We need a linear track for our wafer tools: a floor unit that slides the wafer robot from one 300 mm load port to the next, in a cleanroom at 20 to 24 °C. Ports are 505 mm apart (SEMI E15.1), and we want at least 5 mm over at each end for teaching. The robot weighs 40 kg. Top speed is 500 mm/s, port to port in under 1.5 s, back to the same spot within 0.1 mm. Plan on 150 tracks a year.

The robot has a flat back with four M8 threads on a 200 mm square, centred 135 mm above its foot. The foot is 280 mm along the travel by 180 deep, with a 6 mm pin, 8 long, 88 mm from the back. It brings its own cable carrier, which needs anchoring at both ends. Its seat can't be above 140 mm from the tool floor, nor any of your carriage above 450. Keep the track within 1,150 mm long, travel included, 340 wide and 65 kg. The floor has M10 threads in two rows 271 apart, three per row at 418 pitch, and can be 3 mm out of level. The cabinet gives 48 V for the drive and 24 V for signals. There are two 16 mm exhaust hoses at 1 kPa suction, so use them to keep dust off the wafers.

Fitters must be able to grease it without taking anything off. People grab the robot, so allow a 400 N shove across the track at its top bolts. If a limit fails at full speed, nothing should break. We have printing, welding, sheet metal, turning and milling in house, and suppliers for castings, mouldings, extrusions, coatings, circuit boards and motion parts.

**Design reasoning**

**What the move asks for**

I take a stroke of 520 mm, which leaves 7.5 mm beyond each port. At 1.5 m/s² the move takes 0.505/0.5 + 0.5/1.5 = 1.34 s. The robot and carriage come to about 52 kg. The other loads are the 400 N shove and a full-speed run into the end.

**Screw, belt or linear motor**

A belt on a 60 mm pulley circumference would make one full step of a 200-step motor 0.3 mm, three times the repeat allowed. A linear motor needs a scale and a moving cable. A ball screw of 20 mm lead gives 0.1 mm a step and reaches 500 mm/s at 1,500 rpm. A 10 mm lead would need 3,000 rpm, where a stepper has little torque left.

The screw is 20 mm in diameter, with 712 mm between bearings. Treated as simply supported on its 17.2 mm root, it whips at about 4,100 rpm (π²/L² · d/4 · √(E/ρ)), 2.7 times top speed.

The axis is level, so a stepper holds it without a brake. I choose a NEMA 34 motor of 4.1 N m holding torque, run from 48 V. Rotor, screw and coupling have about 4 × 10⁻⁴ kg m², which through the lead acts like 40 kg, so the motor moves 92 kg. That takes 92 × 1.5 = 138 N, plus some 20 N of friction. An estimated 0.85 N m at 1,500 rpm gives 2π × 0.85 × 0.9/0.02 = 240 N. At low speed 3.2 N m gives 900 N. The disc coupling is rated 8 N m.

**Getting the carriage out past the covers**

A bellows over the whole top would shed particles as it flexes and take length at both ends. I use a fixed centre cover 148 mm wide. The carriage passes round both its edges on two risers, whose 18 mm posts run 2 mm from the cover. The slots stay open, so air must flow inward through them. Two 16 mm pipes above the rails each have fourteen 4 mm openings facing down. They draw an estimated 380 l/min at 1 kPa, against about 270 displaced by the carriage at top speed.

**Keeping it low and short**

Two size 20 rails, 130 mm apart, carry four blocks. The screw runs between them, 57 mm above the floor. The saddle has a tunnel that passes over the bearing housings with 2 mm to spare. Its ends reach 52 mm beyond the bumpers' faces; without the tunnel the screw would be longer by twice that, and the track would grow with it, mostly at the motor end. The robot's seat comes out at 126 mm.

The shove acts 361 mm above the floor, about 320 above the balls in the guides. It puts 400 × 320/130 = 985 N on each rail, or about 490 N a block, and the weight adds 130 N. Blocks of this size are rated at over 20 kN static.

**Holding the robot**

The robot stands on a 14 mm floor and is bolted through an upright, which has a 180 by 160 mm window for its plugs. An upright alone would lean under the shove, so two cheeks brace it. They are pocketed to a 4 mm skin, which halves their mass to about 1 kg each. Four M5 threads under the window take the moving end of the cable carrier, and four in the left ledge take its trough.

**Base and bed**

The base is 10 mm steel, 300 by 906 mm. Each hold-down bolt stands between two M6 jack screws, so tightening it doesn't bend the plate over a long span. With their lock nuts on, the jacks can lift 4.8 mm.

The bed is 6061 plate, which mills quickly. An extrusion would save only the roughing, since every seat needs cutting anyway. Steel and aluminium differ by about 0.01 mm per kelvin over the bed's length. One bed dowel therefore stands in a slot, which takes the 0.04 mm of the room's 4 K.

**Letting the screw find its line**

A matched pair of 7002 bearings takes the thrust at the motor end. The far 6002 slides in its housing as the screw warms. Fixing the nut rigidly would make it fight the rails, so its bracket leaves 0.25 mm all round. The nut's flange first squares the bracket. The bracket is then tightened to the saddle, and the flange screws are eased and tightened last.

**When a limit fails**

The limits trip 2 mm past the stroke, 38 mm before the bumpers touch. The motor stops the 92 kg in about 33 mm: 11.5 J at an average of 350 N.

If a limit fails, two urethane bumpers meet a housing foot. At an estimated 700 N/mm for the pair, 11.5 J and the motor's 900 N crush them 7.2 mm and reach 5 kN. The nut's flange screws started 12 mm clear, so 4.8 mm remains. The carriage slows at 45 m/s² and pulls about 2.3 kN through four M6 screws between bracket and saddle. The rotor slows at 14,000 rad/s²; with about 3 × 10⁻⁴ kg m² and the motor's 3.2 N m it loads the coupling to some 7.4 of its 8 N m.

**Making 150 a year**

At this number a mould or casting pattern has little to do, and the seats would still be machined. The base is laser-cut from flat steel plate, drilled and nickel plated. The other structural pieces are milled from 6061 and anodised. The housings and bearing cap are milled from C45 and nickel plated, with foot and bore cut in one set-up. Covers are 1.5 mm 5052, laser-cut and folded, with return lips that stiffen the centre one. The sensor vane is folded from stainless sheet, and the pipes are sawn and drilled. Most dowels come in pairs, one in a hole and one in a slot, so the pitch needn't be exact.

**Wires and grease**

No wire of the track's own rides on the carriage. The motor's six leads enter through a grommet in the end plate and a latching plug, then go to the right receptacle. Three slotted sensors feed a small junction board and the left receptacle. They conduct while lit, so a broken wire reads as a limit. Toothed washers bond the covers and motor through their coatings.

At mid-stroke five nipples face 11 mm holes in the side covers: one for each block and one for the nut. The gun needs a slim nozzle.

**Order of work**

1. Bed on base, left rail against its shoulder, right rail set parallel to it, blocks on.
2. Screw, nut, bracket and bearings are built on the bench and lowered in as one spindle.
3. Saddle on; run it to the motor end and tighten the bracket there. Then the risers.
4. Motor plate, motor, far plate; pipes pushed in through the far plate; covers.
5. The robot's mount is screwed together on the bench and bolted to the risers.

The side covers come off sideways above the jack heads, the left one once the cable carrier's trough is off. The centre cover lifts at the far end and draws out from under the mount.

**Check against the brief**

- Stroke: met, 520 mm for the 515 needed.
- 40 kg at 500 mm/s, 1.34 s: met by calculation, about 160 N needed of 240; the motor's torque at speed is to be tested.
- Repeat within 0.1 mm: to be tested. There is no encoder, so a stalled motor loses its place until it is homed. The controller must check the home sensor on each trip, or the motor needs an encoder.
- Seat height: met, 126 mm, or 129 with the jacks taking up 3 mm, of 140. Top of carriage: met, 396 and 399 of 450.
- Length: met, 1,017 mm standing and about 1,032 swept with a bumper crushed, of 1,150. Width: met, 300 of 340.
- Mass: met, estimated at 50 to 55 kg of 65.
- Floor bolts (271 by 418 mm), robot face (200 mm square, 135 up), hoses (16 mm) and both anchorages of the cable carrier (four M5 each): met. Level: met, 4.8 mm for 3.
- Robot's foot and pin: met, 308 by 196 mm for 280 by 180, and a slot 8.5 deep for 8.
- Supplies: met, 48 V for the motor, 24 V for the sensors.
- Greasing with nothing removed: met, at mid-stroke only, for the two right blocks. For the three left nipples it's open: the buyer must say whether the cable carrier's trough leaves their holes, 53.5 mm up, free.
- 400 N shove: met by calculation, with about 620 N on a guide block and 530 N on a riser screw, which in A2-70 yields at about 6.4 kN.
- Full-speed stop: to be tested, as it rests on the bumpers' stiffness and leaves the coupling little margin. If the pair measures more than 700 N/mm, a stronger coupling must go in; if less than about 310, stiffer bumpers must, or the nut's flange screws hit the far housing. How the stop tips bracket and robot is still to be worked out, and the buyer must say if the robot bears 45 m/s².
- Dust: to be tested. The slots are open, the openings nearest the hoses draw most, and the motor stands outside the suction. If particles escape, the openings must be graded and the motor hooded.

design.py (build123d, millimetres) builds the pieces and their assembly, and ends with product, the parts list, where each made piece names the folder of its shop programs. Its other words: bodies: what moves as one, the first standing still; joins: how the copies of a body hold; joints: a tree, each at 0 in the pose drawn; stops: copies that meet at the end of a range; couples: gears, screws, belts and cables; cables: drawn only; order: each copy with the way it comes from, and how far; show: about six seconds of the product at work; in_place: wound, tied or threaded where it sits; carries: the load of its use; yearly: how many are made in a year; spec: the ratings, loads, sizes and flows of such a product; drives: what moves each axis; tools: tool points with their payload; unit: two parts of one bought reducer or screw. Part 1 of 3:

FILE: design.py
"""Cleanroom linear track for a wafer robot: a stepper turns a ball screw between two rails.

x is to the right, y along the travel away from the motor, z up. y = 0 is the motor plate's outer face.
"""
import math
from dataclasses import dataclass

from build123d import *


UP, DOWN, FRONT, BACK, LEFT, RIGHT = (0, 0, 1), (0, 0, -1), (0, -1, 0), (0, 1, 0), (-1, 0, 0), (1, 0, 0)
SIDES = (-1, 1)
ON_FLOOR = (Align.CENTER, Align.CENTER, Align.MIN)
HANGING = (Align.CENTER, Align.CENTER, Align.MAX)

# ---------------------------------------------------------------- holes and patterns

PITCH = {2.5: 0.45, 3: 0.5, 4: 0.7, 5: 0.8, 6: 1, 8: 1.25}
CLEARANCE = {2.5: 2.9, 3: 3.4, 4: 4.5, 5: 5.5, 6: 6.6, 8: 9, 10: 11}
COUNTERBORE = {4: 8, 5: 9.5, 6: 11, 8: 14}
RUN_OUT = 3  # pitches of drilled hole beyond a blind thread
LEAD_IN = 0.5
DOWEL_D, DOWEL_L, DOWEL_HOLE = 6, 16, 8.5  # ISO 2338 m6 in H7
SLOT_W, ALONG_X, ALONG_Y = DOWEL_D + 0.02, (2, 0, 0), (0, 2, 0)  # a pair's second dowel stands in a slot, which takes 1 of pitch error either way
WASHER = {3: (6, 0.4), 4: (8, 0.5), 5: (10, 0.6)}  # DIN 6798 A toothed washers: diameter and thickness
SPOT_D, SPOT_DEPTH = 12, 0.3  # earth points, masked when anodised


@dataclass(frozen=True)
class Holes:
    """Like holes that start at points and run along way. kind: tap or clear (d is the screw's size), drill, spot, ream, bore or slot."""
    kind: str
    d: float
    depth: float
    points: list
    way: tuple = DOWN
    blind: bool = False
    sunk: float = 0  # depth of the counterbore
    stretch: tuple = None  # from centre to centre of a slot's ends


def row(count, pitch):
    return [(k - (count - 1) / 2) * pitch for k in range(count)]


def grid(us, vs):
    return [(u, v) for u in us for v in vs]


def square(pitch):
    return grid(row(2, pitch), row(2, pitch))


def circle(radius, angles):
    return [(radius * math.cos(math.radians(a)), radius * math.sin(math.radians(a))) for a in angles]


def at_x(x, pattern):
    return [(x, y, z) for y, z in pattern]


def at_y(y, pattern):
    return [(x, y, z) for x, z in pattern]


def at_z(z, pattern):
    return [(x, y, z) for x, y in pattern]


CENTRE = [(0, 0)]

# ---------------------------------------------------------------- main sizes

BODY_W = 220
BODY_L = 900
MID = BODY_L / 2
AXIS_Z = 57  # motor and screw above the floor
# From top speed the motor stops the loaded carriage (92 kg with rotor and screw) in 33 mm: 240 N at first, rising to 900 N as it slows.
# The limits trip 38 before the bumpers meet.
STROKE, LIMIT_OVER, BUMPER_OVER = 520, 2, 40
STROKE_MID = MID + 15  # leaves room for the wiring at the motor end
PORT_PITCH = 505  # SEMI E15.1 load ports
CARRIAGE_Y = 260

BASE_W, BASE_T, BASE_R, BASE_LIP, BASE_EDGE = 300, 10, 6, 3, 0.8
BASE_L = BODY_L + 2 * BASE_LIP
BASE_DOWEL_HOLE = 6
LEDGE_SPAN, JACK_SPAN, JACK_L = 271, 50, 20
FEET = row(3, MID - 32)
TROUGH_BRACKET_Y = [y + dy for y in row(2, 400) for dy in row(2, 30)]  # for the trough of the robot's cable carrier

PLATE_T, PLATE_H, PLATE_CORNER = 15, 90, 1.5
PLATE_TOP = AXIS_Z + PLATE_H / 2
SLIT_X, SLIT_W, SLIT_DEPTH = 73.5, 3, 16
NOTCH_X, NOTCH_W, NOTCH_H = 54, 14, 26  # the motor leads' way in
BOLT_SPAN, BOLT_Z = 168, 22
PLATE_DOWEL_SPAN = 200

BED_L, BED_H = BODY_L - 2 * PLATE_T, 24
SEAT_H, PAD_H, TRAY_H = 21, 11, 6  # rail seats, housing pads and grease tray above the base
TROUGH_W, TRAY_W, TRAY_R = 100, 96, 12
BAY_X, BAY_L, BAY_R = 64, 28, 7  # room for the motor leads behind the notch
FREE_SIDE = 0.5  # only the left rail and its blocks touch their shoulders

RAIL_SPAN, RAIL_L, RAIL_W, RAIL_H = 130, 820, 20, 17.5  # ISO 12090-1 size 20
RAIL_HOLE_Y = row(14, 60)
BLOCK_W, BLOCK_L, BLOCK_STEEL, BLOCK_H, BLOCK_LIFT, BLOCK_SPAN = 44, 77.5, 50.5, 30, 4.6, 120
BLOCK_PATTERN = grid(row(2, 32), row(2, 36))
BLOCKS = grid(row(2, RAIL_SPAN), row(2, BLOCK_SPAN))
GUIDE_PLAY = 0.04

# With the carriage at mid-stroke, five nipples face holes in the side covers: one on each block, and the nut's between the left blocks.
GREASE_Z, GUN_HOLE, NIPPLE_STUD, NIPPLE_FLATS, NIPPLE_HEX_L, ELBOW_REACH = 53.5, 11, 5, 8, 5, 5  # DIN 71412, M6
ELBOW_Y = row(2, BLOCK_SPAN + BLOCK_L + 2 * ELBOW_REACH)
EXTENSION_D, EXTENSION_L = 7, 60

SADDLE_Z = BASE_T + SEAT_H + BLOCK_H
SADDLE_W, SADDLE_L, SADDLE_T = 216, 200, 24
HUMP_W, HUMP_H, TUNNEL_W, TUNNEL_H, WING_LIFT, KEEL = 86, 35, 68, 19, 7, 3
RELIEF_X, RELIEF_Z = 67, SADDLE_T - 3  # under the suction pipes
BLOCK_IN, BLOCK_OUT = (RAIL_SPAN - BLOCK_W) / 2, (RAIL_SPAN + BLOCK_W) / 2

RISER_X, POST_W, RISER_H, RISER_FOOT_H = 85, 18, 27, 11
RISER_L = 150
RISER_TOE = SADDLE_W / 2 - RISER_X
RISER_PATTERN = grid([16], row(4, 43))
RISER_DOWEL_Y, POST_SCREW_Y = row(2, 44), row(3, 60)

MOUNT_Z = SADDLE_Z + SADDLE_T + RISER_H
MOUNT_W, MOUNT_H, MOUNT_T, MOUNT_CUT = 210, 284, 14, 38
MOUNT_L = 336
WALL_H, CHEEK_W = MOUNT_H - MOUNT_T, MOUNT_W - MOUNT_T
UPRIGHT_X, CHEEK_Y = -(MOUNT_W - MOUNT_T) / 2, (MOUNT_L - MOUNT_T) / 2
CHEEK_X = UPRIGHT_X + MOUNT_T / 2
ROBOT_PITCH, ROBOT_SLIDE = 200, (12, 0, 0)  # the robot's bolts, and the way that its pin slides toward the upright
CARRIER_PATTERN = grid(row(2, 40), (24, 42))  # for the moving end of the robot's cable carrier
WINDOW_L, WINDOW_H, WINDOW_R = 180, 160, 20  # for the robot's plugs
POCKET_DEPTH, POCKET_R, SCREWED_RIM, FREE_RIM = 10, 12, 24, 10  # inside the cheeks
UPRIGHT_SCREW_Y, CHEEK_SCREW_X, CHEEK_SCREW_Z = row(5, 70), (30, 100, 170), (30, 100, 170, 240)
UPRIGHT_DOWEL_Y, CHEEK_DOWEL_X = row(2, 210), (65, 135)

SHEET, BEND_R = 1.5, 1.5
ROOF_W, ROOF_SKIRT = 148, 16
ROOF_LIP, ROOF_LIP_L = 7, BED_L - 6
COVER_FOOT_Z, RIGHT_LIP_X, LEFT_TOP_Z = 26.5, 96, 65  # the feet pass over the jack screws
LEFT_LIP_X, LIP_NOTCH_L, LIP_NOTCH_H = -90, PLATE_T + 0.5, 4
ROOF_SCREW_X, LIP_SCREW_X, LEFT_SCREW_Z = row(2, 80), 103, 55
END_SCREW_Y = row(2, BODY_L - PLATE_T)
SIDE_SCREW_Y, SIDE_SCREW_Z = row(4, 230), 30.5

MOTOR_D, MOTOR_L, FLANGE_W, FLANGE_T, FLANGE_R = 85, 92, 82.5, 5, 6
MOTOR_PITCH, PILOT_D, PILOT_H = 69.6, 73.02, 1.5  # NEMA 34
MOTOR_PATTERN = square(MOTOR_PITCH)
SHAFT_D, SHAFT_L = 12, 30
FRONT_BELL_L, REAR_BELL_L = 16, 10
STACK_Y, STACK_L, STATOR_BORE, POLE_W, POLES, ROTOR_TEETH = -46, 52, 46, 8, 8, 50
CAN_R, YOKE_R, BOSS_R, MOTOR_BEARING_R, MOTOR_BEARING_W, MOTOR_BEARING_Y = 38, 35, 19, 16, 10, (-12, -88)
LEAD_EXIT_Y = -76

SOCKET_X, SOCKET_W, SOCKET_T, BARREL_D, BARREL_L = 62.5, 27, 2, 18.5, 10  # the two round receptacles
SOCKET_PATTERN = square(20)
INSERT_D, CONTACT_R, CUP_Y = 15, 4, 18
SHELL_D, SHELL_L, INSERT_COLLAR = 17.5, 10, (16, 2, 6)  # behind the flange
CONTACT_ANGLES = range(0, 360, 60)

SCREW_D, LEAD, STARTS, JOURNAL_D, SEAL_LAND = 20, 20, 2, 15, 12
NUT_D, NUT_L, NUT_FLANGE_D, NUT_FLANGE_T, NUT_FLATS = 36, 57, 58, 10, 44  # DIN 69051 form B
NUT_BOLT_R = 23.5
NUT_PATTERN = circle(NUT_BOLT_R, (-45, 0, 45, 135, 180, 225))
NUT_FLOAT = 0.25  # all round the nut in its bracket
[NUT_PORT], NUT_PORT_D = circle(NUT_BOLT_R, [202.5]), 3  # the grease port in the flange's seat
O_RING_BORE, O_RING_CORD, O_RING_SEAT = 4, 1, 0.75
BRACKET_W, BRACKET_L, BRACKET_DROP, EAR_W, EAR_TOP = 64, 40, 38, 84, -14
BRACKET_TOP = SADDLE_Z + TUNNEL_H - AXIS_Z
# If a limit fails, a pair of bumpers (700 N/mm) takes 11.5 J and the motor's 900 N in 7.2 mm, with 5 kN; the flange screws stay 4.8 off the far housing.
BUMPER_D, BUMPER_L, BUMPER_BASE, BUMPER_FLATS, BUMPER_STUD, BUMPER_PATTERN = 20, 28, 3, 17, 10, grid(row(2, 63), [-26])

BEARING_D, BEARING_W = 32, 9  # ISO 15 sizes 7002 and 6002
HOUSING_W, HOUSING_TOP, FOOT_W, FOOT_H, FOOT_R = 44, 21, 84, 20, 8.5
HOUSING_DROP = AXIS_Z - BASE_T - PAD_H
FIXED_L, FAR_L, PASSAGE_D, FLOAT_PLAY = 30, 20, 21, 0.02
SEAL_D, SEAL_W, SEAL_SEAT = 26, 4, 6  # each seal leaves 2 of grease room beside its bearing
CAP_W, CAP_T, CAP_R, CAP_GAP, SPIGOT_H, SPIGOT_PLAY = 42, 6, 4, 0.5, 2.5, 0.06
SPACER_D, SPACER_L, SPACER_BORE, SPACER_EDGE, LOCK_NUT_L, LOCK_NUT_FLATS = 20, 10, 15.05, 0.3, 8, 22
COUPLING_D, COUPLING_L, HUB_L, COUPLING_Y = 39, 48, 15, 40
HOUSING_GAP = STROKE + 2 * (BUMPER_OVER + BUMPER_L) + BRACKET_L  # the grease tray is as long
FIXED_Y, FAR_Y = STROKE_MID - (HOUSING_GAP + FIXED_L) / 2, STROKE_MID + (HOUSING_GAP + FAR_L) / 2
CAP_Y = FIXED_Y - FIXED_L / 2 - CAP_GAP
PAIR_Y = CAP_Y + SPIGOT_H  # where the pair of thrust bearings begins
SHOULDER_Y = PAIR_Y + 2 * BEARING_W
LOCK_NUT_Y = PAIR_Y - SPACER_L - LOCK_NUT_L
SCREW_L = FAR_Y - BEARING_W / 2 - SHOULDER_Y  # between its shoulders
SCREW_TIP = COUPLING_Y + COUPLING_L / 2 - HUB_L - SHOULDER_Y
LOCK_THREAD = (-41, -26)  # M15 x 1, from the screw's shoulder
FIXED_PATTERN, FAR_PATTERN, HOUSING_DOWELS = grid(row(2, 72), row(2, 16)), grid(row(2, 72), [0]), grid(row(2, 54), [0])
CAP_PATTERN = square(29)

SENSOR_X, SENSOR_W, SENSOR_H, SENSOR_FOOT_T, SENSOR_TAIL = 96, 13.6, 15.5, 3, 19
VANE_L, VANE_DROP = 100, 13.5
LIMIT_Y = STROKE / 2 + LIMIT_OVER + VANE_L / 2
SENSOR_Y = [STROKE_MID - MID + y for y in (-LIMIT_Y, -245, LIMIT_Y)]  # near limit, home and far limit from the track's middle
SENSOR_PATTERN = grid(row(2, 7), [-8])
STAND_W, STAND_H, STAND_STEP_Y, STAND_TOE_Y, STAND_FOOT_H = 14, 12, 5, 30, 4
STAND_SLOT_L, STAND_SCREW_Y = 7.4, (12, 23)
VANE_PATTERN = grid([104], row(2, 80))
LANE_X, CLIP_Y, CLIP_REACH, CLIP_T = 106.5, (-140, 40, 220), 8, 1  # the sensor cables' lane
SENSOR_CABLE_D, SIGNAL_CABLE_D, WIRE_D = 2.8, 4, 2

BOARD_W, BOARD_H, BOARD_T, BOARD_R, BOARD_X, BOARD_Z, BOARD_LIFT = 32, 60, 1.6, 2, 92, 68, 5
BOARD_PATTERN = grid(row(2, 24), (-20, 26))  # the upper pair lies below the right cover's top screw
SENSOR_HEADER_Y, SIGNAL_HEADER_Y, HEADER_PITCH, PLUG_TOP = (8, 16, 24), -15, 2.5, 10  # JST XH; the board's y points down
SIGNAL_Z, SIGNAL_CLIP_X = BOARD_Z - SIGNAL_HEADER_Y, (12, -12)
BED_EARTH, PLATE_EARTH, LUG_L, LUG_T, LUG_WIRE_Z = (25, 72 - MID), (39, 16), 13, 0.8, 2.2
GROMMET_Z = AXIS_Z - PLATE_H / 2 + NOTCH_H - NOTCH_W / 2
GROMMET_BORE, GROMMET_D, GROMMET_RIM_D, GROMMET_RIM_T, GROMMET_BEAD_D, GROMMET_BEAD_T = 6, 15, 20, 2, 15.6, 1.5
INLINE_W, INLINE_H, INLINE_PLUG_L, INLINE_SOCKET_L, INLINE_NOSE = 10, 7.4, 8, 17, (8.6, 6, 5.6)  # Micro-Fit 3.0
INLINE_PINS = [(3, 1.5), (0, 1.5), (-3, 1.5), (-3, -1.5), (0, -1.5), (3, -1.5)]
INLINE_X, INLINE_Y, INLINE_Z = 43, 46, BASE_T + PAD_H + CLIP_T + INLINE_H / 2  # where the motor's plug meets its socket
STRAP_REACH = 10
STRAP_SCREW = (INLINE_X - STRAP_REACH, INLINE_Y + 11 - MID, PAD_H)

# At 1 kPa the two pipes draw about 380 l/min, all along the rails, which brings air in through the open slots; the carriage displaces 270 at top speed.
PIPE_D, PIPE_WALL, PIPE_SPAN, PIPE_Z, PIPE_SOCKET, PIPE_SPIGOT = 16, 1, 112, 92, 5, 25
PIPE_Y = PLATE_T - PIPE_SOCKET
PIPE_L = BODY_L + PIPE_SPIGOT - PIPE_Y
PIPE_PATTERN = grid(row(2, PIPE_SPAN), [PIPE_Z - AXIS_Z])

# ---------------------------------------------------------------- holes, piece by piece


def dowel_pair(depth, points, way, stretch, blind=True, name="dowel"):
    """A reamed hole that places a piece, and a slot toward it that only stops it turning."""
    return {name: Holes("ream", DOWEL_D, depth, points[:1], way, blind), f"{name} slot": Holes("slot", SLOT_W, depth, points[1:], way, blind, stretch=stretch)}


BED_PATTERN, BED_DOWELS = grid(row(2, 194), row(5, 190)), grid([0], row(2, 790))
BASE_HOLES = {
    "hold-down bolts": Holes("clear", 10, BASE_T, at_z(BASE_T, grid(row(2, LEDGE_SPAN), FEET))),
    "jack screws": Holes("tap", 6, BASE_T, at_z(BASE_T, grid(row(2, LEDGE_SPAN), [y + dy for y in FEET for dy in row(2, JACK_SPAN)]))),
    "bed screws": Holes("tap", 6, BASE_T, at_z(BASE_T, BED_PATTERN)),
    "trough brackets": Holes("tap", 5, BASE_T, at_z(BASE_T, grid([-LEDGE_SPAN / 2], TROUGH_BRACKET_Y))),
    "bed dowels": Holes("ream", DOWEL_D, BASE_DOWEL_HOLE, at_z(BASE_T, BED_DOWELS), blind=True),
}
BED_SIDE = grid(SIDE_SCREW_Y, [SIDE_SCREW_Z - BASE_T])
BED_END, BED_END_DOWELS = grid(row(2, BOLT_SPAN), [BOLT_Z - BASE_T]), grid(row(2, PLATE_DOWEL_SPAN), [BOLT_Z - BASE_T])
BED_HOLES = {
    "bed screws": Holes("clear", 6, BED_H, at_z(BED_H, BED_PATTERN), sunk=7),
    **dowel_pair(PAD_H, at_z(0, BED_DOWELS), UP, ALONG_Y, blind=False),
    "rail screws": Holes("tap", 5, 13, at_z(SEAT_H, grid(row(2, RAIL_SPAN), [STROKE_MID - MID + y for y in RAIL_HOLE_Y])), blind=True),
    "housing screws": Holes("tap", 6, PAD_H, [(x, y + at - MID, PAD_H) for at, pattern in ((FIXED_Y, FIXED_PATTERN), (FAR_Y, FAR_PATTERN)) for x, y in pattern]),
    "housing dowels": Holes("ream", DOWEL_D, DOWEL_HOLE - 1, [(x, at - MID, PAD_H) for at in (FIXED_Y, FAR_Y) for x, _ in HOUSING_DOWELS], blind=True),
    "sensor stand screws": Holes("tap", 3, 8, at_z(BED_H, grid([SENSOR_X], [y + dy for y in SENSOR_Y for dy in STAND_SCREW_Y])), blind=True),
    "clip screws": Holes("tap", 3, 8, at_z(BED_H, grid([LANE_X - CLIP_REACH], CLIP_Y)), blind=True),
    "strap screw": Holes("tap", 3, 7, [STRAP_SCREW], blind=True),
    "earth point": Holes("spot", SPOT_D, SPOT_DEPTH, at_z(PAD_H, [BED_EARTH]), blind=True),
    "earth screw": Holes("tap", 4, PAD_H - SPOT_DEPTH, at_z(PAD_H - SPOT_DEPTH, [BED_EARTH])),
    "left cover screws": Holes("tap", 4, 10, at_x(-BODY_W / 2, BED_SIDE), RIGHT, blind=True),
    "right cover screws": Holes("tap", 4, 10, at_x(BODY_W / 2, BED_SIDE), LEFT, blind=True),
    "motor plate bolts": Holes("tap", 8, 21, at_y(-BED_L / 2, BED_END), BACK, blind=True),
    "far plate bolts": Holes("tap", 8, 21, at_y(BED_L / 2, BED_END), FRONT, blind=True),
    "motor plate dowels": Holes("ream", DOWEL_D, DOWEL_HOLE, at_y(-BED_L / 2, BED_END_DOWELS), BACK, blind=True),
    "far plate dowels": Holes("ream", DOWEL_D, DOWEL_HOLE, at_y(BED_L / 2, BED_END_DOWELS), FRONT, blind=True),
}

PLATE_BOLTS, PLATE_DOWELS = grid(row(2, BOLT_SPAN), [BOLT_Z - AXIS_Z]), grid(row(2, PLATE_DOWEL_SPAN), [BOLT_Z - AXIS_Z])
PLATE_EDGE_HOLES = {
    "top cover screws": Holes("tap", 3, 8, at_z(PLATE_H / 2, grid([*ROOF_SCREW_X, LIP_SCREW_X], [PLATE_T / 2])), blind=True),
    "left cover screw": Holes("tap", 4, 10, [(-BODY_W / 2, PLATE_T / 2, LEFT_SCREW_Z - AXIS_Z)], RIGHT, blind=True),
}
MOTOR_PLATE_HOLES = {
    "coupling passage": Holes("drill", 42, PLATE_T, at_y(0, CENTRE), BACK),
    "motor pilot": Holes("bore", PILOT_D + 0.04, PILOT_H + 1, at_y(0, CENTRE), BACK, blind=True),
    "motor screws": Holes("tap", 5, PLATE_T, at_y(0, MOTOR_PATTERN), BACK),
    "receptacles": Holes("drill", SHELL_D + 0.5, PLATE_T, at_y(0, grid(row(2, 2 * SOCKET_X), [0])), BACK),
    "receptacle screws": Holes("tap", 2.5, 7, [(side * SOCKET_X + x, 0, z) for side in SIDES for x, z in SOCKET_PATTERN], BACK, blind=True),
    "bolts": Holes("clear", 8, PLATE_T, at_y(0, PLATE_BOLTS), BACK, sunk=8.5),
    **dowel_pair(DOWEL_HOLE, at_y(PLATE_T, PLATE_DOWELS), FRONT, ALONG_X),
    "earth point": Holes("spot", SPOT_D, SPOT_DEPTH, at_y(PLATE_T, [PLATE_EARTH]), FRONT, blind=True),
    "earth screw": Holes("tap", 4, 10, at_y(PLATE_T - SPOT_DEPTH, [PLATE_EARTH]), FRONT, blind=True),
    "pipe sockets": Holes("drill", PIPE_D + 0.1, PIPE_SOCKET, at_y(PLATE_T, PIPE_PATTERN), FRONT, blind=True),
    "board screws": Holes("tap", 3, 8, [(BOARD_X + x, PLATE_T, BOARD_Z - AXIS_Z - y) for x, y in BOARD_PATTERN], FRONT, blind=True),
    "clip screws": Holes("tap", 3, 8, at_y(PLATE_T, grid(SIGNAL_CLIP_X, [SIGNAL_Z + CLIP_REACH - AXIS_Z])), FRONT, blind=True),
    **PLATE_EDGE_HOLES,
}
FAR_PLATE_HOLES = {
    "bolts": Holes("clear", 8, PLATE_T, at_y(PLATE_T, PLATE_BOLTS), FRONT, sunk=8.5),
    **dowel_pair(DOWEL_HOLE, at_y(0, PLATE_DOWELS), BACK, ALONG_X),
    "pipe passages": Holes("drill", PIPE_D + 0.1, PLATE_T, at_y(0, PIPE_PATTERN), BACK),
    **PLATE_EDGE_HOLES,
}

FOOT_TOP = FOOT_H - HOUSING_DROP
FOOT_DOWELS = dowel_pair(DOWEL_HOLE + 1, at_z(-HOUSING_DROP, HOUSING_DOWELS), UP, ALONG_X)
FIXED_HOLES = {
    "screw passage": Holes("drill", PASSAGE_D, FIXED_L, at_y(-FIXED_L / 2, CENTRE), BACK),
    "bearing seat": Holes("bore", BEARING_D, SHOULDER_Y - CAP_Y - CAP_GAP, at_y(-FIXED_L / 2, CENTRE), BACK, blind=True),
    "seal seat": Holes("bore", SEAL_D, SEAL_SEAT, at_y(SHOULDER_Y - FIXED_Y, CENTRE), BACK, blind=True),
    "cap screws": Holes("tap", 4, 8, at_y(-FIXED_L / 2, CAP_PATTERN), BACK, blind=True),
    "foot screws": Holes("clear", 6, FOOT_H, at_z(FOOT_TOP, FIXED_PATTERN)),
    **FOOT_DOWELS,
}
FAR_HOLES = {
    "bearing seat": Holes("bore", BEARING_D + FLOAT_PLAY, FAR_L, at_y(-FAR_L / 2, CENTRE), BACK),
    "foot screws": Holes("clear", 6, FOOT_H, at_z(FOOT_TOP, FAR_PATTERN)),
    **FOOT_DOWELS,
}
CAP_HOLES = {
    "screw passage": Holes("drill", PASSAGE_D, CAP_T + SPIGOT_H, at_y(SPIGOT_H, CENTRE), FRONT),
    "seal seat": Holes("bore", SEAL_D, SEAL_SEAT, at_y(SPIGOT_H, CENTRE), FRONT, blind=True),
    "cap screws": Holes("clear", 4, CAP_T, at_y(-CAP_T, CAP_PATTERN), BACK),
}

BRACKET_PATTERN = grid(row(2, 50), row(2, 24))
BRACKET_HOLES = {
    "nut passage": Holes("drill", NUT_D + 2 * NUT_FLOAT, BRACKET_L, at_y(BRACKET_L / 2, CENTRE), FRONT),
    "flange screws": Holes("tap", 6, 12, at_y(BRACKET_L / 2, NUT_PATTERN), FRONT, blind=True),
    "saddle screws": Holes("tap", 6, 12.5, at_z(BRACKET_TOP, BRACKET_PATTERN), blind=True),
    "near bumpers": Holes("tap", 6, BUMPER_STUD + 2, at_y(-BRACKET_L / 2, BUMPER_PATTERN), BACK, blind=True),
    "far bumpers": Holes("tap", 6, BUMPER_STUD + 2, at_y(BRACKET_L / 2, BUMPER_PATTERN), FRONT, blind=True),
    # Grease comes in at the left side, goes down the plugged cross way, and out to the nut's flange.
    "grease inlet": Holes("tap", 6, NIPPLE_STUD + 2, [(-BRACKET_W / 2, 0, GREASE_Z - AXIS_Z)], RIGHT, blind=True),
    "cross way": Holes("drill", 4.2, BRACKET_TOP - NUT_PORT[1] + NUT_PORT_D, [(NUT_PORT[0], 0, BRACKET_TOP)], blind=True),
    "grease plug": Holes("tap", 5, 7, [(NUT_PORT[0], 0, BRACKET_TOP)], blind=True),
    "grease outlet": Holes("drill", NUT_PORT_D, BRACKET_L / 2, at_y(BRACKET_L / 2, [NUT_PORT]), FRONT, blind=True),
    "O-ring seat": Holes("spot", O_RING_BORE + 2 * O_RING_CORD, O_RING_SEAT, at_y(BRACKET_L / 2, [NUT_PORT]), FRONT, blind=True),
}
BLOCK_SCREWS, BLOCK_GRIP = [(x + dx, y + dy) for x, y in BLOCKS for dx, dy in BLOCK_PATTERN], 15
SADDLE_HOLES = {
    "inner block screws": Holes("clear", 5, RELIEF_Z, at_z(RELIEF_Z, [p for p in BLOCK_SCREWS if abs(p[0]) < RELIEF_X]), sunk=RELIEF_Z - BLOCK_GRIP),
    "outer block screws": Holes("clear", 5, SADDLE_T, at_z(SADDLE_T, [p for p in BLOCK_SCREWS if abs(p[0]) > RELIEF_X]), sunk=SADDLE_T - BLOCK_GRIP),
    "nut bracket screws": Holes("clear", 6, HUMP_H - TUNNEL_H, at_z(HUMP_H, BRACKET_PATTERN), sunk=6.5),
    "riser screws": Holes("tap", 5, SADDLE_T - WING_LIFT, [(side * (RISER_X + x), y, SADDLE_T) for side in SIDES for x, y in RISER_PATTERN]),
    "riser dowels": Holes("ream", DOWEL_D, DOWEL_HOLE, at_z(SADDLE_T, grid(row(2, 2 * RISER_X), RISER_DOWEL_Y)), blind=True),
    "vane screws": Holes("tap", 3, 8, at_z(WING_LIFT, VANE_PATTERN), UP, blind=True),
}
RISER_HOLES = {
    "foot screws": Holes("clear", 5, RISER_FOOT_H, at_z(RISER_FOOT_H, RISER_PATTERN), sunk=1),
    "floor screws": Holes("tap", 6, 15, at_z(RISER_H, grid([0], POST_SCREW_Y)), blind=True),
    "floor dowels": Holes("ream", DOWEL_D, DOWEL_HOLE, at_z(RISER_H, grid([0], RISER_DOWEL_Y)), blind=True),
    **dowel_pair(DOWEL_HOLE, at_z(0, grid([0], RISER_DOWEL_Y)), UP, ALONG_Y, name="saddle dowel"),
}


def under_cheeks(places):
    return grid([CHEEK_X + x for x in places], row(2, 2 * CHEEK_Y))


FLOOR_HOLES = {
    "floor screws": Holes("clear", 6, MOUNT_T, at_z(MOUNT_T, grid(row(2, 2 * RISER_X), POST_SCREW_Y)), sunk=6.5),
    **dowel_pair(MOUNT_T, at_z(MOUNT_T, grid([-RISER_X], RISER_DOWEL_Y)), DOWN, ALONG_Y, blind=False, name="riser dowel"),
    "wall screws": Holes("clear", 6, MOUNT_T, at_z(0, grid([UPRIGHT_X], UPRIGHT_SCREW_Y) + under_cheeks(CHEEK_SCREW_X)), UP, sunk=6.5),
    **dowel_pair(DOWEL_HOLE, at_z(MOUNT_T, grid([UPRIGHT_X], UPRIGHT_DOWEL_Y)), DOWN, ALONG_Y),
    "cheek slots": Holes("slot", SLOT_W, DOWEL_HOLE, at_z(MOUNT_T, under_cheeks(CHEEK_DOWEL_X)), blind=True, stretch=ALONG_X),
    "robot slot": Holes("slot", SLOT_W, DOWEL_HOLE, at_z(MOUNT_T, CENTRE), blind=True, stretch=ROBOT_SLIDE),
}
UPRIGHT_HOLES = {
    "cheek screws": Holes("clear", 6, MOUNT_T, at_x(-MOUNT_T / 2, grid(row(2, 2 * CHEEK_Y), CHEEK_SCREW_Z)), RIGHT, sunk=6.5),
    "robot bolts": Holes("clear", 8, MOUNT_T, at_x(-MOUNT_T / 2, [(y, WALL_H / 2 + z) for y, z in square(ROBOT_PITCH)]), RIGHT, sunk=8.5),
    "cable carrier": Holes("tap", 5, 9, at_x(-MOUNT_T / 2, CARRIER_PATTERN), RIGHT, blind=True),
    "floor screws": Holes("tap", 6, 15, at_z(0, grid([0], UPRIGHT_SCREW_Y)), UP, blind=True),
    "dowels": Holes("ream", DOWEL_D, DOWEL_HOLE, at_z(0, grid([0], UPRIGHT_DOWEL_Y)), UP, blind=True),
}
CHEEK_HOLES = {
    "floor screws": Holes("tap", 6, 15, at_z(0, grid(CHEEK_SCREW_X, [0])), UP, blind=True),
    "dowels": Holes("ream", DOWEL_D, DOWEL_HOLE, at_z(0, grid(CHEEK_DOWEL_X, [0])), UP, blind=True),
    "upright screws": Holes("tap", 6, 15, at_x(0, grid([0], CHEEK_SCREW_Z)), RIGHT, blind=True),
}

COVER_OUT, COVER_TOP = BODY_W / 2 + SHEET, PLATE_TOP + SHEET
ROOF_HOLES = {"top screws": Holes("clear", 3, SHEET, at_z(COVER_TOP, grid(ROOF_SCREW_X, END_SCREW_Y)))}
RIGHT_COVER_HOLES = {
    "top screws": Holes("drill", 3.8, SHEET, at_z(COVER_TOP, grid([LIP_SCREW_X], END_SCREW_Y))),
    "side screws": Holes("drill", 4.8, SHEET, at_x(COVER_OUT, grid(SIDE_SCREW_Y, [SIDE_SCREW_Z])), LEFT),
    "grease gun": Holes("drill", GUN_HOLE, SHEET, [(COVER_OUT, STROKE_MID - MID + y, GREASE_Z) for y in ELBOW_Y], LEFT),
}
LEFT_COVER_HOLES = {
    "side screws": Holes("drill", 4.8, SHEET, at_x(-COVER_OUT, grid(SIDE_SCREW_Y, [SIDE_SCREW_Z]) + grid(END_SCREW_Y, [LEFT_SCREW_Z])), RIGHT),
    "grease gun": Holes("drill", GUN_HOLE, SHEET, [(-COVER_OUT, STROKE_MID - MID + y, GREASE_Z) for y in (0, *ELBOW_Y)], RIGHT),
}
VANE_HOLES = {"vane screws": Holes("clear", 3, SHEET, at_z(-SHEET, [(x - SENSOR_X, y) for x, y in VANE_PATTERN]), UP)}
STAND_HOLES = {"sensor screws": Holes("tap", 3, 7, at_z(STAND_H, SENSOR_PATTERN), blind=True)}
STAND_SLOTS = Holes("clear", 3, STAND_FOOT_H, at_z(STAND_FOOT_H, grid([0], STAND_SCREW_Y)))
PIPE_HOLES = {"suction openings": Holes("drill", 4, PIPE_D / 2, at_z(-PIPE_D / 2, grid([0], [STROKE_MID - PIPE_Y + y for y in RAIL_HOLE_Y])), UP)}
BOARD_HOLES = Holes("drill", 3.2, BOARD_T, at_z(BOARD_T, BOARD_PATTERN))

RAIL_HOLES = Holes("clear", 5, RAIL_H, at_z(RAIL_H, grid([0], RAIL_HOLE_Y)), sunk=8.5)
BLOCK_HOLES = Holes("tap", 5, 6.5, at_z(BLOCK_H, BLOCK_PATTERN), blind=True)
BLOCK_PORT = Holes("tap", 6, NIPPLE_STUD + 1, [(0, -BLOCK_L / 2, GREASE_Z - BASE_T - SEAT_H)], BACK)
NUT_HOLES = Holes("clear", 6, NUT_FLANGE_T, at_y(NUT_FLANGE_T, NUT_PATTERN), FRONT)
NUT_GREASE_WAY = (Holes("drill", NUT_PORT_D, NUT_FLANGE_T / 2 + NUT_PORT_D / 2 + 0.5, at_y(0, [NUT_PORT]), BACK),
                  Holes("drill", 2, NUT_BOLT_R, at_y(NUT_FLANGE_T / 2, CENTRE), (NUT_PORT[0], 0, NUT_PORT[1])))
FLANGE_HOLES = Holes("clear", 5, FLANGE_T, at_y(-FLANGE_T, MOTOR_PATTERN), BACK)
SOCKET_HOLES = Holes("clear", 2.5, SOCKET_T, at_y(-SOCKET_T, SOCKET_PATTERN), BACK)
SENSOR_HOLES = Holes("clear", 3, SENSOR_FOOT_T, at_z(SENSOR_FOOT_T, SENSOR_PATTERN))
CLIP_HOLE = Holes("clear", 3, 2 * CLIP_T, at_z(2 * CLIP_T, CENTRE))
CLAMP_PATTERN = grid([12], row(2, COUPLING_L - HUB_L + 4))
CLAMP_SEATS = Holes("clear", 4, 16, at_z(16, CLAMP_PATTERN), sunk=11)
CLAMP_THREADS = Holes("tap", 4, 17, at_z(-0.5, CLAMP_PATTERN))
LOCK_NUT_HOLE = Holes("tap", 3, 4, [(0, LOCK_NUT_L / 2, LOCK_NUT_FLATS / 2)])

# ---------------------------------------------------------------- sections

SHOULDER_X = (RAIL_SPAN + RAIL_W) / 2


def both_sides(half, free=0):
    """A section from its right half, which is a function of the room left at the reference shoulder."""
    return half(free) + [(-x, z) for x, z in reversed(half(0))]


BED_SECTION = both_sides(lambda free: [(BODY_W / 2, 0), (BODY_W / 2, BED_H), (SHOULDER_X + free, BED_H), (SHOULDER_X + free, SEAT_H),
                                       (TROUGH_W / 2, SEAT_H), (TROUGH_W / 2, PAD_H)], FREE_SIDE)
SADDLE_SECTION = both_sides(lambda free: [(TUNNEL_W / 2, TUNNEL_H), (TUNNEL_W / 2, -KEEL), (BLOCK_IN - free, -KEEL), (BLOCK_IN - free, 0),
                                          (BLOCK_OUT, 0), (BLOCK_OUT, WING_LIFT), (SADDLE_W / 2, WING_LIFT), (SADDLE_W / 2, SADDLE_T),
                                          (RELIEF_X, SADDLE_T), (RELIEF_X, RELIEF_Z), (HUMP_W / 2, RELIEF_Z), (HUMP_W / 2, HUMP_H)], FREE_SIDE)
HOUSING_SECTION = both_sides(lambda _: [(FOOT_W / 2, -HOUSING_DROP), (FOOT_W / 2, FOOT_TOP), (HOUSING_W / 2, FOOT_TOP), (HOUSING_W / 2, HOUSING_TOP)])
BRACKET_SECTION = both_sides(lambda _: [(EAR_W / 2, -BRACKET_DROP), (EAR_W / 2, EAR_TOP), (BRACKET_W / 2, EAR_TOP), (BRACKET_W / 2, BRACKET_TOP)])
RISER_SECTION = [(-POST_W / 2, 0), (RISER_TOE, 0), (RISER_TOE, RISER_FOOT_H), (POST_W / 2, RISER_FOOT_H), (POST_W / 2, RISER_H), (-POST_W / 2, RISER_H)]
STAND_SECTION = [(-SENSOR_TAIL, 0), (STAND_TOE_Y, 0), (STAND_TOE_Y, STAND_FOOT_H), (STAND_STEP_Y, STAND_FOOT_H), (STAND_STEP_Y, STAND_H), (-SENSOR_TAIL, STAND_H)]
PLATE_OUTLINE = both_sides(lambda _: [(BODY_W / 2, -PLATE_H / 2), (BODY_W / 2, PLATE_H / 2 - PLATE_CORNER), (BODY_W / 2 - PLATE_CORNER, PLATE_H / 2)])
CHEEK_OUTLINE = [(0, 0), (CHEEK_W, 0), (CHEEK_W, WALL_H - MOUNT_CUT), (CHEEK_W - MOUNT_CUT, WALL_H), (0, WALL_H)]
POCKET_X, POCKET_Z, RIB_Z = CHEEK_W - FREE_RIM, WALL_H - FREE_RIM, WALL_H / 2
CHEEK_POCKETS = [
    [(SCREWED_RIM, SCREWED_RIM), (POCKET_X, SCREWED_RIM), (POCKET_X, RIB_Z), (SCREWED_RIM, RIB_Z)],
    [(SCREWED_RIM, RIB_Z + FREE_RIM), (POCKET_X, RIB_Z + FREE_RIM), (POCKET_X, POCKET_Z - MOUNT_CUT), (POCKET_X - MOUNT_CUT, POCKET_Z), (SCREWED_RIM, POCKET_Z)],
]

# Folded pieces, by the line through the middle of their sheet.
HALF = SHEET / 2
SKIRT_X, SKIRT_Z = ROOF_W / 2 - HALF, COVER_TOP - ROOF_SKIRT
ROOF_END_SPINE = both_sides(lambda _: [(SKIRT_X, SKIRT_Z), (SKIRT_X, COVER_TOP - HALF)])
ROOF_SPINE = both_sides(lambda _: [(ROOF_W / 2 - ROOF_LIP, SKIRT_Z + HALF), (SKIRT_X, SKIRT_Z + HALF), (SKIRT_X, COVER_TOP - HALF)])
RIGHT_SPINE = [(COVER_OUT - HALF, COVER_FOOT_Z), (COVER_OUT - HALF, COVER_TOP - HALF), (RIGHT_LIP_X, COVER_TOP - HALF)]
LEFT_SPINE = [(HALF - COVER_OUT, COVER_FOOT_Z), (HALF - COVER_OUT, LEFT_TOP_Z - HALF), (LEFT_LIP_X, LEFT_TOP_Z - HALF)]
VANE_SPINE = [(SADDLE_W / 2 - SENSOR_X, -HALF), (0, -HALF), (0, -VANE_DROP)]

# ---------------------------------------------------------------- features


def pierce(*groups):
    """Cuts groups of holes into the part being built."""
    for h in groups:
        with Locations(*[Plane(p, x_dir=h.stretch, z_dir=-Vector(h.way)).location for p in h.points]):
            if h.kind in ("ream", "bore"):
                add(fitted_hole(h), mode=Mode.SUBTRACT)
            elif h.kind == "slot":
                add(fitted_slot(h), mode=Mode.SUBTRACT)
            elif h.sunk:
                CounterBoreHole(CLEARANCE[h.d] / 2, COUNTERBORE[h.d] / 2, h.sunk, h.depth)
            else:
                Hole((CLEARANCE[h.d] if h.kind == "clear" else h.d) / 2, h.depth)
            if h.blind and h.kind == "tap":
                Hole(pilot(h)[0] / 2, pilot(h)[1])


def fitted_hole(h):
    """The room that a reamed or bored hole takes, with its lead-in; a blind reamed one ends in the drill's point."""
    r, (drill, deep) = h.d / 2, pilot(h)
    end = [(drill / 2, -h.depth), (drill / 2, -deep), (0, -deep - 0.3 * drill)] if h.blind and h.kind == "ream" else [(0, -h.depth)]
    with BuildPart() as room:
        revolve(outline([(0, 0), (r + LEAD_IN, 0), (r, -LEAD_IN), (r, -h.depth), *end]), Axis.Z)
    return room.part


def fitted_slot(h):
    """The room that a dowel's slot takes, with its lead-in."""
    with BuildPart() as room:
        with BuildSketch():
            SlotCenterToCenter(math.hypot(*h.stretch), h.d)
        extrude(amount=-h.depth)
        with BuildSketch():
            SlotCenterToCenter(math.hypot(*h.stretch), h.d + 2 * LEAD_IN)
        extrude(amount=-LEAD_IN, taper=45)
    return room.part


def pilot(h):
    """Diameter and depth of the hole drilled ahead of a tap or reamer."""
    return (round(h.d - PITCH[h.d], 2), h.depth + RUN_OUT * PITCH[h.d]) if h.kind == "tap" else (h.d - 0.15, h.depth + 1)


def outline(points, plane=Plane.XZ, radius=0):
    """A closed polygon as a sketch, with rounded corners if a radius is given."""
    with BuildSketch(plane) as sketch:
        with BuildLine():
            Polyline(*points, close=True)
        make_face()
        if radius:
            fillet(sketch.vertices(), radius)
    return sketch.sketch


def folded(spine):
    """The section of a folded sheet."""
    with BuildSketch(Plane.XZ) as sketch:
        with BuildLine():
            FilletPolyline(*spine, radius=BEND_R + HALF)
        trace(line_width=SHEET)
    return sketch.sketch


def turned(profile, mode=Mode.ADD):
    """Revolves (radius, y) points about the y axis into the part being built."""
    revolve(outline(profile, Plane.XY), Axis.Y, mode=mode)


def ring(bore, outside, y0, y1, edge=0, mode=Mode.ADD):
    """A ring about the y axis, with its edges chamfered."""
    a, b = bore / 2, outside / 2
    if edge:
        turned([(a, y0 + edge), (a + edge, y0), (b - edge, y0), (b, y0 + edge), (b, y1 - edge), (b - edge, y1), (a + edge, y1), (a, y1 - edge)], mode)
    else:
        turned([(a, y0), (b, y0), (b, y1), (a, y1)], mode)


# ---------------------------------------------------------------- made pieces: frame


def make_base_plate():
    with BuildPart() as part:
        with BuildSketch():
            RectangleRounded(BASE_W, BASE_L, BASE_R)
        extrude(amount=BASE_T)
        chamfer(part.edges().group_by(Axis.Z)[-1], BASE_EDGE)
        pierce(*BASE_HOLES.values())
    return part.part


def make_rail_bed():
    with BuildPart() as part:
        extrude(outline(BED_SECTION), BED_L / 2, both=True)
        with BuildSketch(Plane.XY.offset(TRAY_H)), Locations((0, STROKE_MID - MID)):
            RectangleRounded(TRAY_W, HOUSING_GAP, TRAY_R)
        extrude(amount=BED_H, mode=Mode.SUBTRACT)
        with BuildSketch(Plane.XY.offset(PAD_H)), Locations((BAY_X / 2, -BED_L / 2)):
            RectangleRounded(BAY_X, 2 * BAY_L, BAY_R)
        extrude(amount=BED_H, mode=Mode.SUBTRACT)
        pierce(*BED_HOLES.values())
    return part.part


def end_plate_blank():
    """Both end plates: two slits take the centre cover's skirts, and chamfers clear the covers' bends."""
    with BuildSketch(Plane.XZ) as sketch:
        Polygon(*PLATE_OUTLINE, align=None)
        with Locations(*grid(row(2, 2 * SLIT_X), [PLATE_H / 2])):
            SlotOverall(2 * SLIT_DEPTH, SLIT_W, rotation=90, mode=Mode.SUBTRACT)
        chamfer([v for v in sketch.vertices().group_by(Axis.Y)[-1] if abs(v.X) < SLIT_X], PLATE_CORNER)
    return sketch.sketch


def make_motor_plate():
    with BuildPart() as part:
        extrude(end_plate_blank(), PLATE_T, dir=BACK)
        with BuildSketch(Plane.XZ), Locations((NOTCH_X, -PLATE_H / 2)):
            SlotOverall(2 * NOTCH_H, NOTCH_W, rotation=90)
        extrude(amount=-PLATE_T, mode=Mode.SUBTRACT)
        pierce(*MOTOR_PLATE_HOLES.values())
    return part.part


def make_far_plate():
    with BuildPart() as part:
        extrude(end_plate_blank(), PLATE_T, dir=BACK)
        pierce(*FAR_PLATE_HOLES.values())
    return part.part


def make_centre_cover():
    """Return lips between the end plates let it bear a leaning hand. Lifted at the far end, it draws out from under the bracket."""
    with BuildPart() as part:
        extrude(folded(ROOF_END_SPINE), BODY_L / 2, both=True)
        with Locations((0, 0, SKIRT_Z)):
            Box(BODY_W, BED_L, 2 * LIP_NOTCH_H, mode=Mode.SUBTRACT)
        extrude(folded(ROOF_SPINE), ROOF_LIP_L / 2, both=True)
        pierce(*ROOF_HOLES.values())
    return part.part


def make_right_cover():
    with BuildPart() as part:
        extrude(folded(RIGHT_SPINE), BODY_L / 2, both=True)
        pierce(*RIGHT_COVER_HOLES.values())
    return part.part


def make_left_cover():
    """Its lip lies between the end plates and reaches in under the saddle's wing."""
    with BuildPart() as part:
        extrude(folded(LEFT_SPINE), BODY_L / 2, both=True)
        with Locations(*at_z(LEFT_TOP_Z, grid([-COVER_OUT], row(2, BODY_L)))):
            Box(BODY_W, 2 * LIP_NOTCH_L, 2 * LIP_NOTCH_H, mode=Mode.SUBTRACT)
        pierce(*LEFT_COVER_HOLES.values())
    return part.part


def housing_blank():
    with BuildSketch(Plane.XZ) as sketch:
        Polygon(*HOUSING_SECTION, align=None)
        fillet([v for v in sketch.vertices().group_by(Axis.Y)[1] if abs(v.X) < FOOT_W / 2 - 1], FOOT_R)
    return sketch.sketch


def make_fixed_housing():
    """The thrust pair lies between a seal in here and one in the cap, greased for life."""
    with BuildPart() as part:
        extrude(housing_blank(), FIXED_L / 2, both=True)
        pierce(*FIXED_HOLES.values())
    return part.part


def make_far_housing():
    """The bearing's outer ring is free to slide in it as the screw warms."""
    with BuildPart() as part:
        extrude(housing_blank(), FAR_L / 2, both=True)
        pierce(*FAR_HOLES.values())
    return part.part


def make_bearing_cap():
    """Its spigot clamps the thrust bearings' outer rings; its flange stays clear of the housing at every tolerance."""
    with BuildPart() as part:
        with BuildSketch(Plane.XZ):
            RectangleRounded(CAP_W, CAP_W, CAP_R)
        extrude(amount=CAP_T)
        with BuildSketch(Plane.XZ):
            Circle((BEARING_D - SPIGOT_PLAY) / 2)
        extrude(amount=-SPIGOT_H)
        chamfer(part.edges().sort_by(Axis.Y)[-1], LEAD_IN)
        pierce(*CAP_HOLES.values())
    return part.part


def make_spacer():
    with BuildPart() as part:
        ring(SPACER_BORE, SPACER_D, 0, SPACER_L)
        chamfer(part.edges().group_by(Axis.Y)[-1], SPACER_EDGE)
    return part.part


def make_sensor_stand():
    """Slots in its foot set the switching point, 2 either way."""
    with BuildPart() as part:
        extrude(outline(STAND_SECTION, Plane.YZ), STAND_W / 2, both=True)
        with BuildSketch(), Locations(*grid([0], STAND_SCREW_Y)):
            SlotOverall(STAND_SLOT_L, CLEARANCE[STAND_SLOTS.d], rotation=90)
        extrude(amount=STAND_FOOT_H, mode=Mode.SUBTRACT)
        pierce(*STAND_HOLES.values())
    return part.part


def make_suction_pipe():
    """Open below, all along the rails; its far end stands out of the far plate for the tool's 16 mm exhaust hose."""
    with BuildPart() as part:
        ring(PIPE_D - 2 * PIPE_WALL, PIPE_D, 0, PIPE_L)
        pierce(*PIPE_HOLES.values())
    return part.part


def make_junction_board():
    with BuildPart() as part:
        with BuildSketch():
            RectangleRounded(BOARD_W, BOARD_H, BOARD_R)
        extrude(amount=BOARD_T)
        pierce(BOARD_HOLES)
    return part.part


# ---------------------------------------------------------------- made pieces: carriage


def make_saddle():
    """Its tunnel passes over the bearing housings and the coupling."""
    with BuildPart() as part:
        extrude(outline(SADDLE_SECTION), SADDLE_L / 2, both=True)
        pierce(*SADDLE_HOLES.values())
    return part.part


def make_nut_bracket():
    """The nut floats in it, in height and sideways. With the flange screws finger-tight, so that the nut squares it, and the carriage run
    to the fixed housing, it is screwed tight to the saddle; the flange screws are then eased, and tightened last."""
    with BuildPart() as part:
        extrude(outline(BRACKET_SECTION), BRACKET_L / 2, both=True)
        pierce(*BRACKET_HOLES.values())
    return part.part


def make_riser():
    with BuildPart() as part:
        extrude(outline(RISER_SECTION), RISER_L / 2, both=True)
        pierce(*RISER_HOLES.values())
    return part.part


def make_sensor_vane():
    with BuildPart() as part:
        extrude(folded(VANE_SPINE), VANE_L / 2, both=True)
        pierce(*VANE_HOLES.values())
    return part.part


def make_mount_floor():
    """The robot stands on it, with its pin in the slot, and slides up to the upright."""
    with BuildPart() as part:
        Box(MOUNT_W, MOUNT_L, MOUNT_T, align=ON_FLOOR)
        pierce(*FLOOR_HOLES.values())
    return part.part


def make_mount_upright():
    """Four bolts from outside hold the robot, which brings its own cable carrier; that is screwed on under the window."""
    with BuildPart() as part:
        with BuildSketch(Plane.YZ), Locations((0, WALL_H / 2)):
            Rectangle(MOUNT_L, WALL_H)
            RectangleRounded(WINDOW_L, WINDOW_H, WINDOW_R, mode=Mode.SUBTRACT)
        extrude(amount=MOUNT_T / 2, both=True)
        pierce(*UPRIGHT_HOLES.values())
    return part.part


def make_front_cheek():
    with BuildPart() as part:
        extrude(outline(CHEEK_OUTLINE), MOUNT_T / 2, both=True)
        for pocket in CHEEK_POCKETS:
            extrude(outline(pocket, Plane.XZ.offset(-MOUNT_T / 2), POCKET_R), POCKET_DEPTH, dir=FRONT, mode=Mode.SUBTRACT)
        pierce(*CHEEK_HOLES.values())
    return part.part


def make_rear_cheek():
    return mirror(make_front_cheek(), Plane.XZ)


# ---------------------------------------------------------------- bought: guides and spindle


def rail_section(play):
    half = [(RAIL_W / 2, 0), (RAIL_W / 2, 5), (7, 8), (7, 10.5), (RAIL_W / 2, 13.5), (RAIL_W / 2, 15), (7.5, RAIL_H + play)]
    return outline(both_sides(lambda _: [(x + play, z) for x, z in half]))


def make_rail():
    with BuildPart() as part:
        extrude(rail_section(0), RAIL_L / 2, both=True)
        pierce(RAIL_HOLES)
    return part.part

def make_guide_block():
    """Steel body and two return caps with wipers."""
    with BuildPart() as part:
        with Locations((0, 0, BLOCK_LIFT)):
            Box(BLOCK_W, BLOCK_STEEL, BLOCK_H - BLOCK_LIFT, align=ON_FLOOR)
            Box(BLOCK_W - 1, BLOCK_L, BLOCK_H - BLOCK_LIFT - 1, align=ON_FLOOR)
        extrude(rail_section(GUIDE_PLAY), BLOCK_L, both=True, mode=Mode.SUBTRACT)
        pierce(BLOCK_HOLES, BLOCK_PORT)
    return part.part


def nipple_head(y):
    """The profile of a grease nipple's neck and head, from y on."""
    return [(2.2, y), (2.2, y + 2), (3.25, y + 3.5), (3.25, y + 4.5), (2, y + 6.5), (0, y + 6.5)]


def make_block_nipple():
    """An elbow: its stud points to -z, its head to +y."""
    with BuildPart() as part:
        Box(NIPPLE_FLATS, NIPPLE_FLATS, ELBOW_REACH + NIPPLE_FLATS / 2, align=ON_FLOOR)
        shank(BLOCK_PORT.d, NIPPLE_STUD)
        revolve(outline([(0, NIPPLE_FLATS / 2), *nipple_head(NIPPLE_FLATS / 2)], Plane.XY.offset(ELBOW_REACH)), Axis((0, 0, ELBOW_REACH), BACK))
    return part.part


def make_nut_nipple():
    """On an extension along y, which passes over the left rail, between its blocks."""
    stud, tube = BLOCK_PORT.d / 2, EXTENSION_D / 2
    with BuildPart() as part:
        turned([(0, EXTENSION_L), (1.25, EXTENSION_L), (1.25, -NIPPLE_STUD), (stud, -NIPPLE_STUD), (stud, 0), (tube, 0), (tube, EXTENSION_L), *nipple_head(EXTENSION_L)])
        with BuildSketch(Plane.XZ.offset(-EXTENSION_L)):
            RegularPolygon(NIPPLE_FLATS / 2, 6, major_radius=False)
            Circle(1.25, mode=Mode.SUBTRACT)
        extrude(amount=NIPPLE_HEX_L)
    return part.part


def make_o_ring():
    with BuildPart() as part:
        Torus((O_RING_BORE + O_RING_CORD) / 2, O_RING_CORD / 2)
    return part.part


def make_ball_screw():
    """y = 0 is the shoulder that bears on the thrust bearings. Both ball tracks begin past the seal's land and run out through the far shoulder."""
    r, journal, seat, clip = SCREW_D / 2, JOURNAL_D / 2, SHAFT_D / 2, SCREW_L + BEARING_W
    with BuildPart() as groove:
        with BuildLine() as turn:
            Helix(LEAD, LEAD, r)
        with BuildSketch(Plane.XZ), Locations((r + 0.4, 0)):
            Circle(1.8)
        sweep(path=turn.line, is_frenet=True)
    with BuildPart() as part:
        turned([(0, SCREW_TIP), (seat - LEAD_IN, SCREW_TIP), (seat, SCREW_TIP + LEAD_IN), (seat, LOCK_THREAD[0]),
                (journal - LEAD_IN, LOCK_THREAD[0]), (journal, LOCK_THREAD[0] + LEAD_IN), (journal, 0),
                (r - LEAD_IN, 0), (r, LEAD_IN), (r, SCREW_L), (journal, SCREW_L),
                (journal, clip), (7.15, clip), (7.15, clip + 1.1), (journal, clip + 1.1),  # DIN 471 groove
                (journal, clip + 3.5), (journal - LEAD_IN, clip + 4), (0, clip + 4)])
        with Locations(*[Location((0, y, 0), (-90, 0, k * 360 / STARTS)) for y in range(SEAL_LAND, int(SCREW_L) + LEAD // 4, LEAD) for k in range(STARTS)]):
            add(groove.part, mode=Mode.SUBTRACT)
    return part.part


def make_ball_nut():
    with BuildPart() as part:
        with BuildSketch(Plane.XZ):
            Circle(NUT_FLANGE_D / 2)
            Rectangle(NUT_FLANGE_D, NUT_FLATS, mode=Mode.INTERSECT)
        extrude(amount=-NUT_FLANGE_T)
        ring(0, NUT_D - 0.02, NUT_FLANGE_T - NUT_L, 0)
        chamfer(part.edges().sort_by(Axis.Y)[0], LEAD_IN)
        ring(0, SCREW_D + 0.2, -NUT_L, NUT_L, mode=Mode.SUBTRACT)
        pierce(NUT_HOLES, *NUT_GREASE_WAY)
    return part.part


def make_inner_ring():
    with BuildPart() as part:
        ring(JOURNAL_D, 20.4, 0, BEARING_W)
    return part.part


def make_outer_ring():
    with BuildPart() as part:
        ring(20.5, BEARING_D, 0, BEARING_W, edge=0.3)
    return part.part


def make_thrust_outer_ring():
    """Its back, with the high shoulder, is at y = 0; the pair stands back to back."""
    with BuildPart() as part:
        add(make_outer_ring())
        turned([(0, BEARING_W / 2 + 1), (10.25, BEARING_W / 2 + 1), (13.5, BEARING_W), (0, BEARING_W)], Mode.SUBTRACT)
    return part.part


def make_shaft_seal():
    """Its back is at y = 0; its lip points to the bearings and is drawn 0.15 into the shaft."""
    shaft, case = SCREW_D / 2, SEAL_D / 2
    with BuildPart() as part:
        turned([(shaft + 0.7, 0), (case - 0.3, 0), (case, 0.3), (case, SEAL_W), (case - 0.9, SEAL_W), (case - 0.9, 1), (shaft + 1.2, 1),
                (shaft + 0.6, SEAL_W - 0.5), (shaft - 0.15, SEAL_W - 1)])
    return part.part


def make_circlip():
    with BuildPart() as part:
        with BuildSketch(Plane.XZ):
            Circle(9.2)
            Circle(7.15, mode=Mode.SUBTRACT)
            Rectangle(3, 10, align=(Align.CENTER, Align.MAX), mode=Mode.SUBTRACT)
        extrude(amount=-1)
    return part.part


def make_lock_nut():
    with BuildPart() as part:
        with BuildSketch(Plane.XZ):
            Circle(13)
            Rectangle(LOCK_NUT_FLATS, LOCK_NUT_FLATS, mode=Mode.INTERSECT)
            Circle(JOURNAL_D / 2, mode=Mode.SUBTRACT)
        extrude(amount=-LOCK_NUT_L)
        pierce(LOCK_NUT_HOLE)
    return part.part


def make_coupling():
    """Two slit hubs, two disc packs and a middle ring."""
    end = COUPLING_L / 2
    with BuildPart() as part:
        ring(SHAFT_D, COUPLING_D, end - HUB_L, end, edge=LEAD_IN)
        ring(18, COUPLING_D - 5, 6, end - HUB_L)
        ring(18, COUPLING_D, 0, 6)
        with Locations((0, end, 0)):
            Box(COUPLING_D, 11, 1, align=(Align.MIN, Align.MAX, Align.CENTER), mode=Mode.SUBTRACT)
        with Locations((0, end - 11, 0)):
            Box(COUPLING_D, 1, COUPLING_D + 2, align=(Align.MIN, Align.MAX, Align.CENTER), mode=Mode.SUBTRACT)
        mirror(about=Plane.XZ)
        pierce(CLAMP_SEATS, CLAMP_THREADS)
    return part.part


def make_bumper():
    """A urethane stub, bonded to a steel base with a stud."""
    with BuildPart() as part:
        Cylinder(BUMPER_D / 2, BUMPER_L, align=ON_FLOOR)
        fillet(part.edges().sort_by(Axis.Z)[-1], 1.5)
        with BuildSketch(), GridLocations(BUMPER_D, 0, 2, 1):
            Rectangle(BUMPER_D - BUMPER_FLATS, BUMPER_D)
        extrude(amount=BUMPER_BASE, mode=Mode.SUBTRACT)
        shank(6, BUMPER_STUD)
    return part.part


# ---------------------------------------------------------------- bought: motor (y = 0 is its mounting face)


def make_motor_front_bell():
    seat = MOTOR_BEARING_Y[0]
    with BuildPart() as part:
        with BuildSketch(Plane.XZ):
            RectangleRounded(FLANGE_W, FLANGE_W, FLANGE_R)
            Circle(30, mode=Mode.SUBTRACT)
        extrude(amount=FLANGE_T)
        turned([(10, PILOT_H), (PILOT_D / 2, PILOT_H), (PILOT_D / 2, 0), (FLANGE_W / 2 - 0.5, 0), (FLANGE_W / 2 - 0.5, -FLANGE_T),
                (MOTOR_D / 2, -FRONT_BELL_L), (CAN_R, -FRONT_BELL_L), (CAN_R, -FLANGE_T - 1), (BOSS_R, -FLANGE_T - 1), (BOSS_R, seat),
                (MOTOR_BEARING_R, seat), (MOTOR_BEARING_R, seat + MOTOR_BEARING_W), (10, seat + MOTOR_BEARING_W)])
        pierce(FLANGE_HOLES)
    return part.part


def make_motor_stator():
    with BuildPart() as part:
        with BuildSketch(Plane.XZ.offset(-STACK_Y)):
            Circle(STATOR_BORE / 2 + 3)
            with PolarLocations(STATOR_BORE / 2, POLES, 180 / POLES):
                Rectangle(8, 3, mode=Mode.SUBTRACT)
            with PolarLocations(30, POLES):
                Rectangle(12, POLE_W)
            Circle(STATOR_BORE / 2, mode=Mode.SUBTRACT)
        extrude(amount=STACK_L / 2, both=True)
        ring(2 * YOKE_R, MOTOR_D, STACK_Y - STACK_L / 2, STACK_Y + STACK_L / 2)
        ring(2 * CAN_R, MOTOR_D, REAR_BELL_L - MOTOR_L, -FRONT_BELL_L)
        pierce(Holes("drill", 7.5, 6, [(MOTOR_D / 2, LEAD_EXIT_Y, 0)], LEFT))
    return part.part
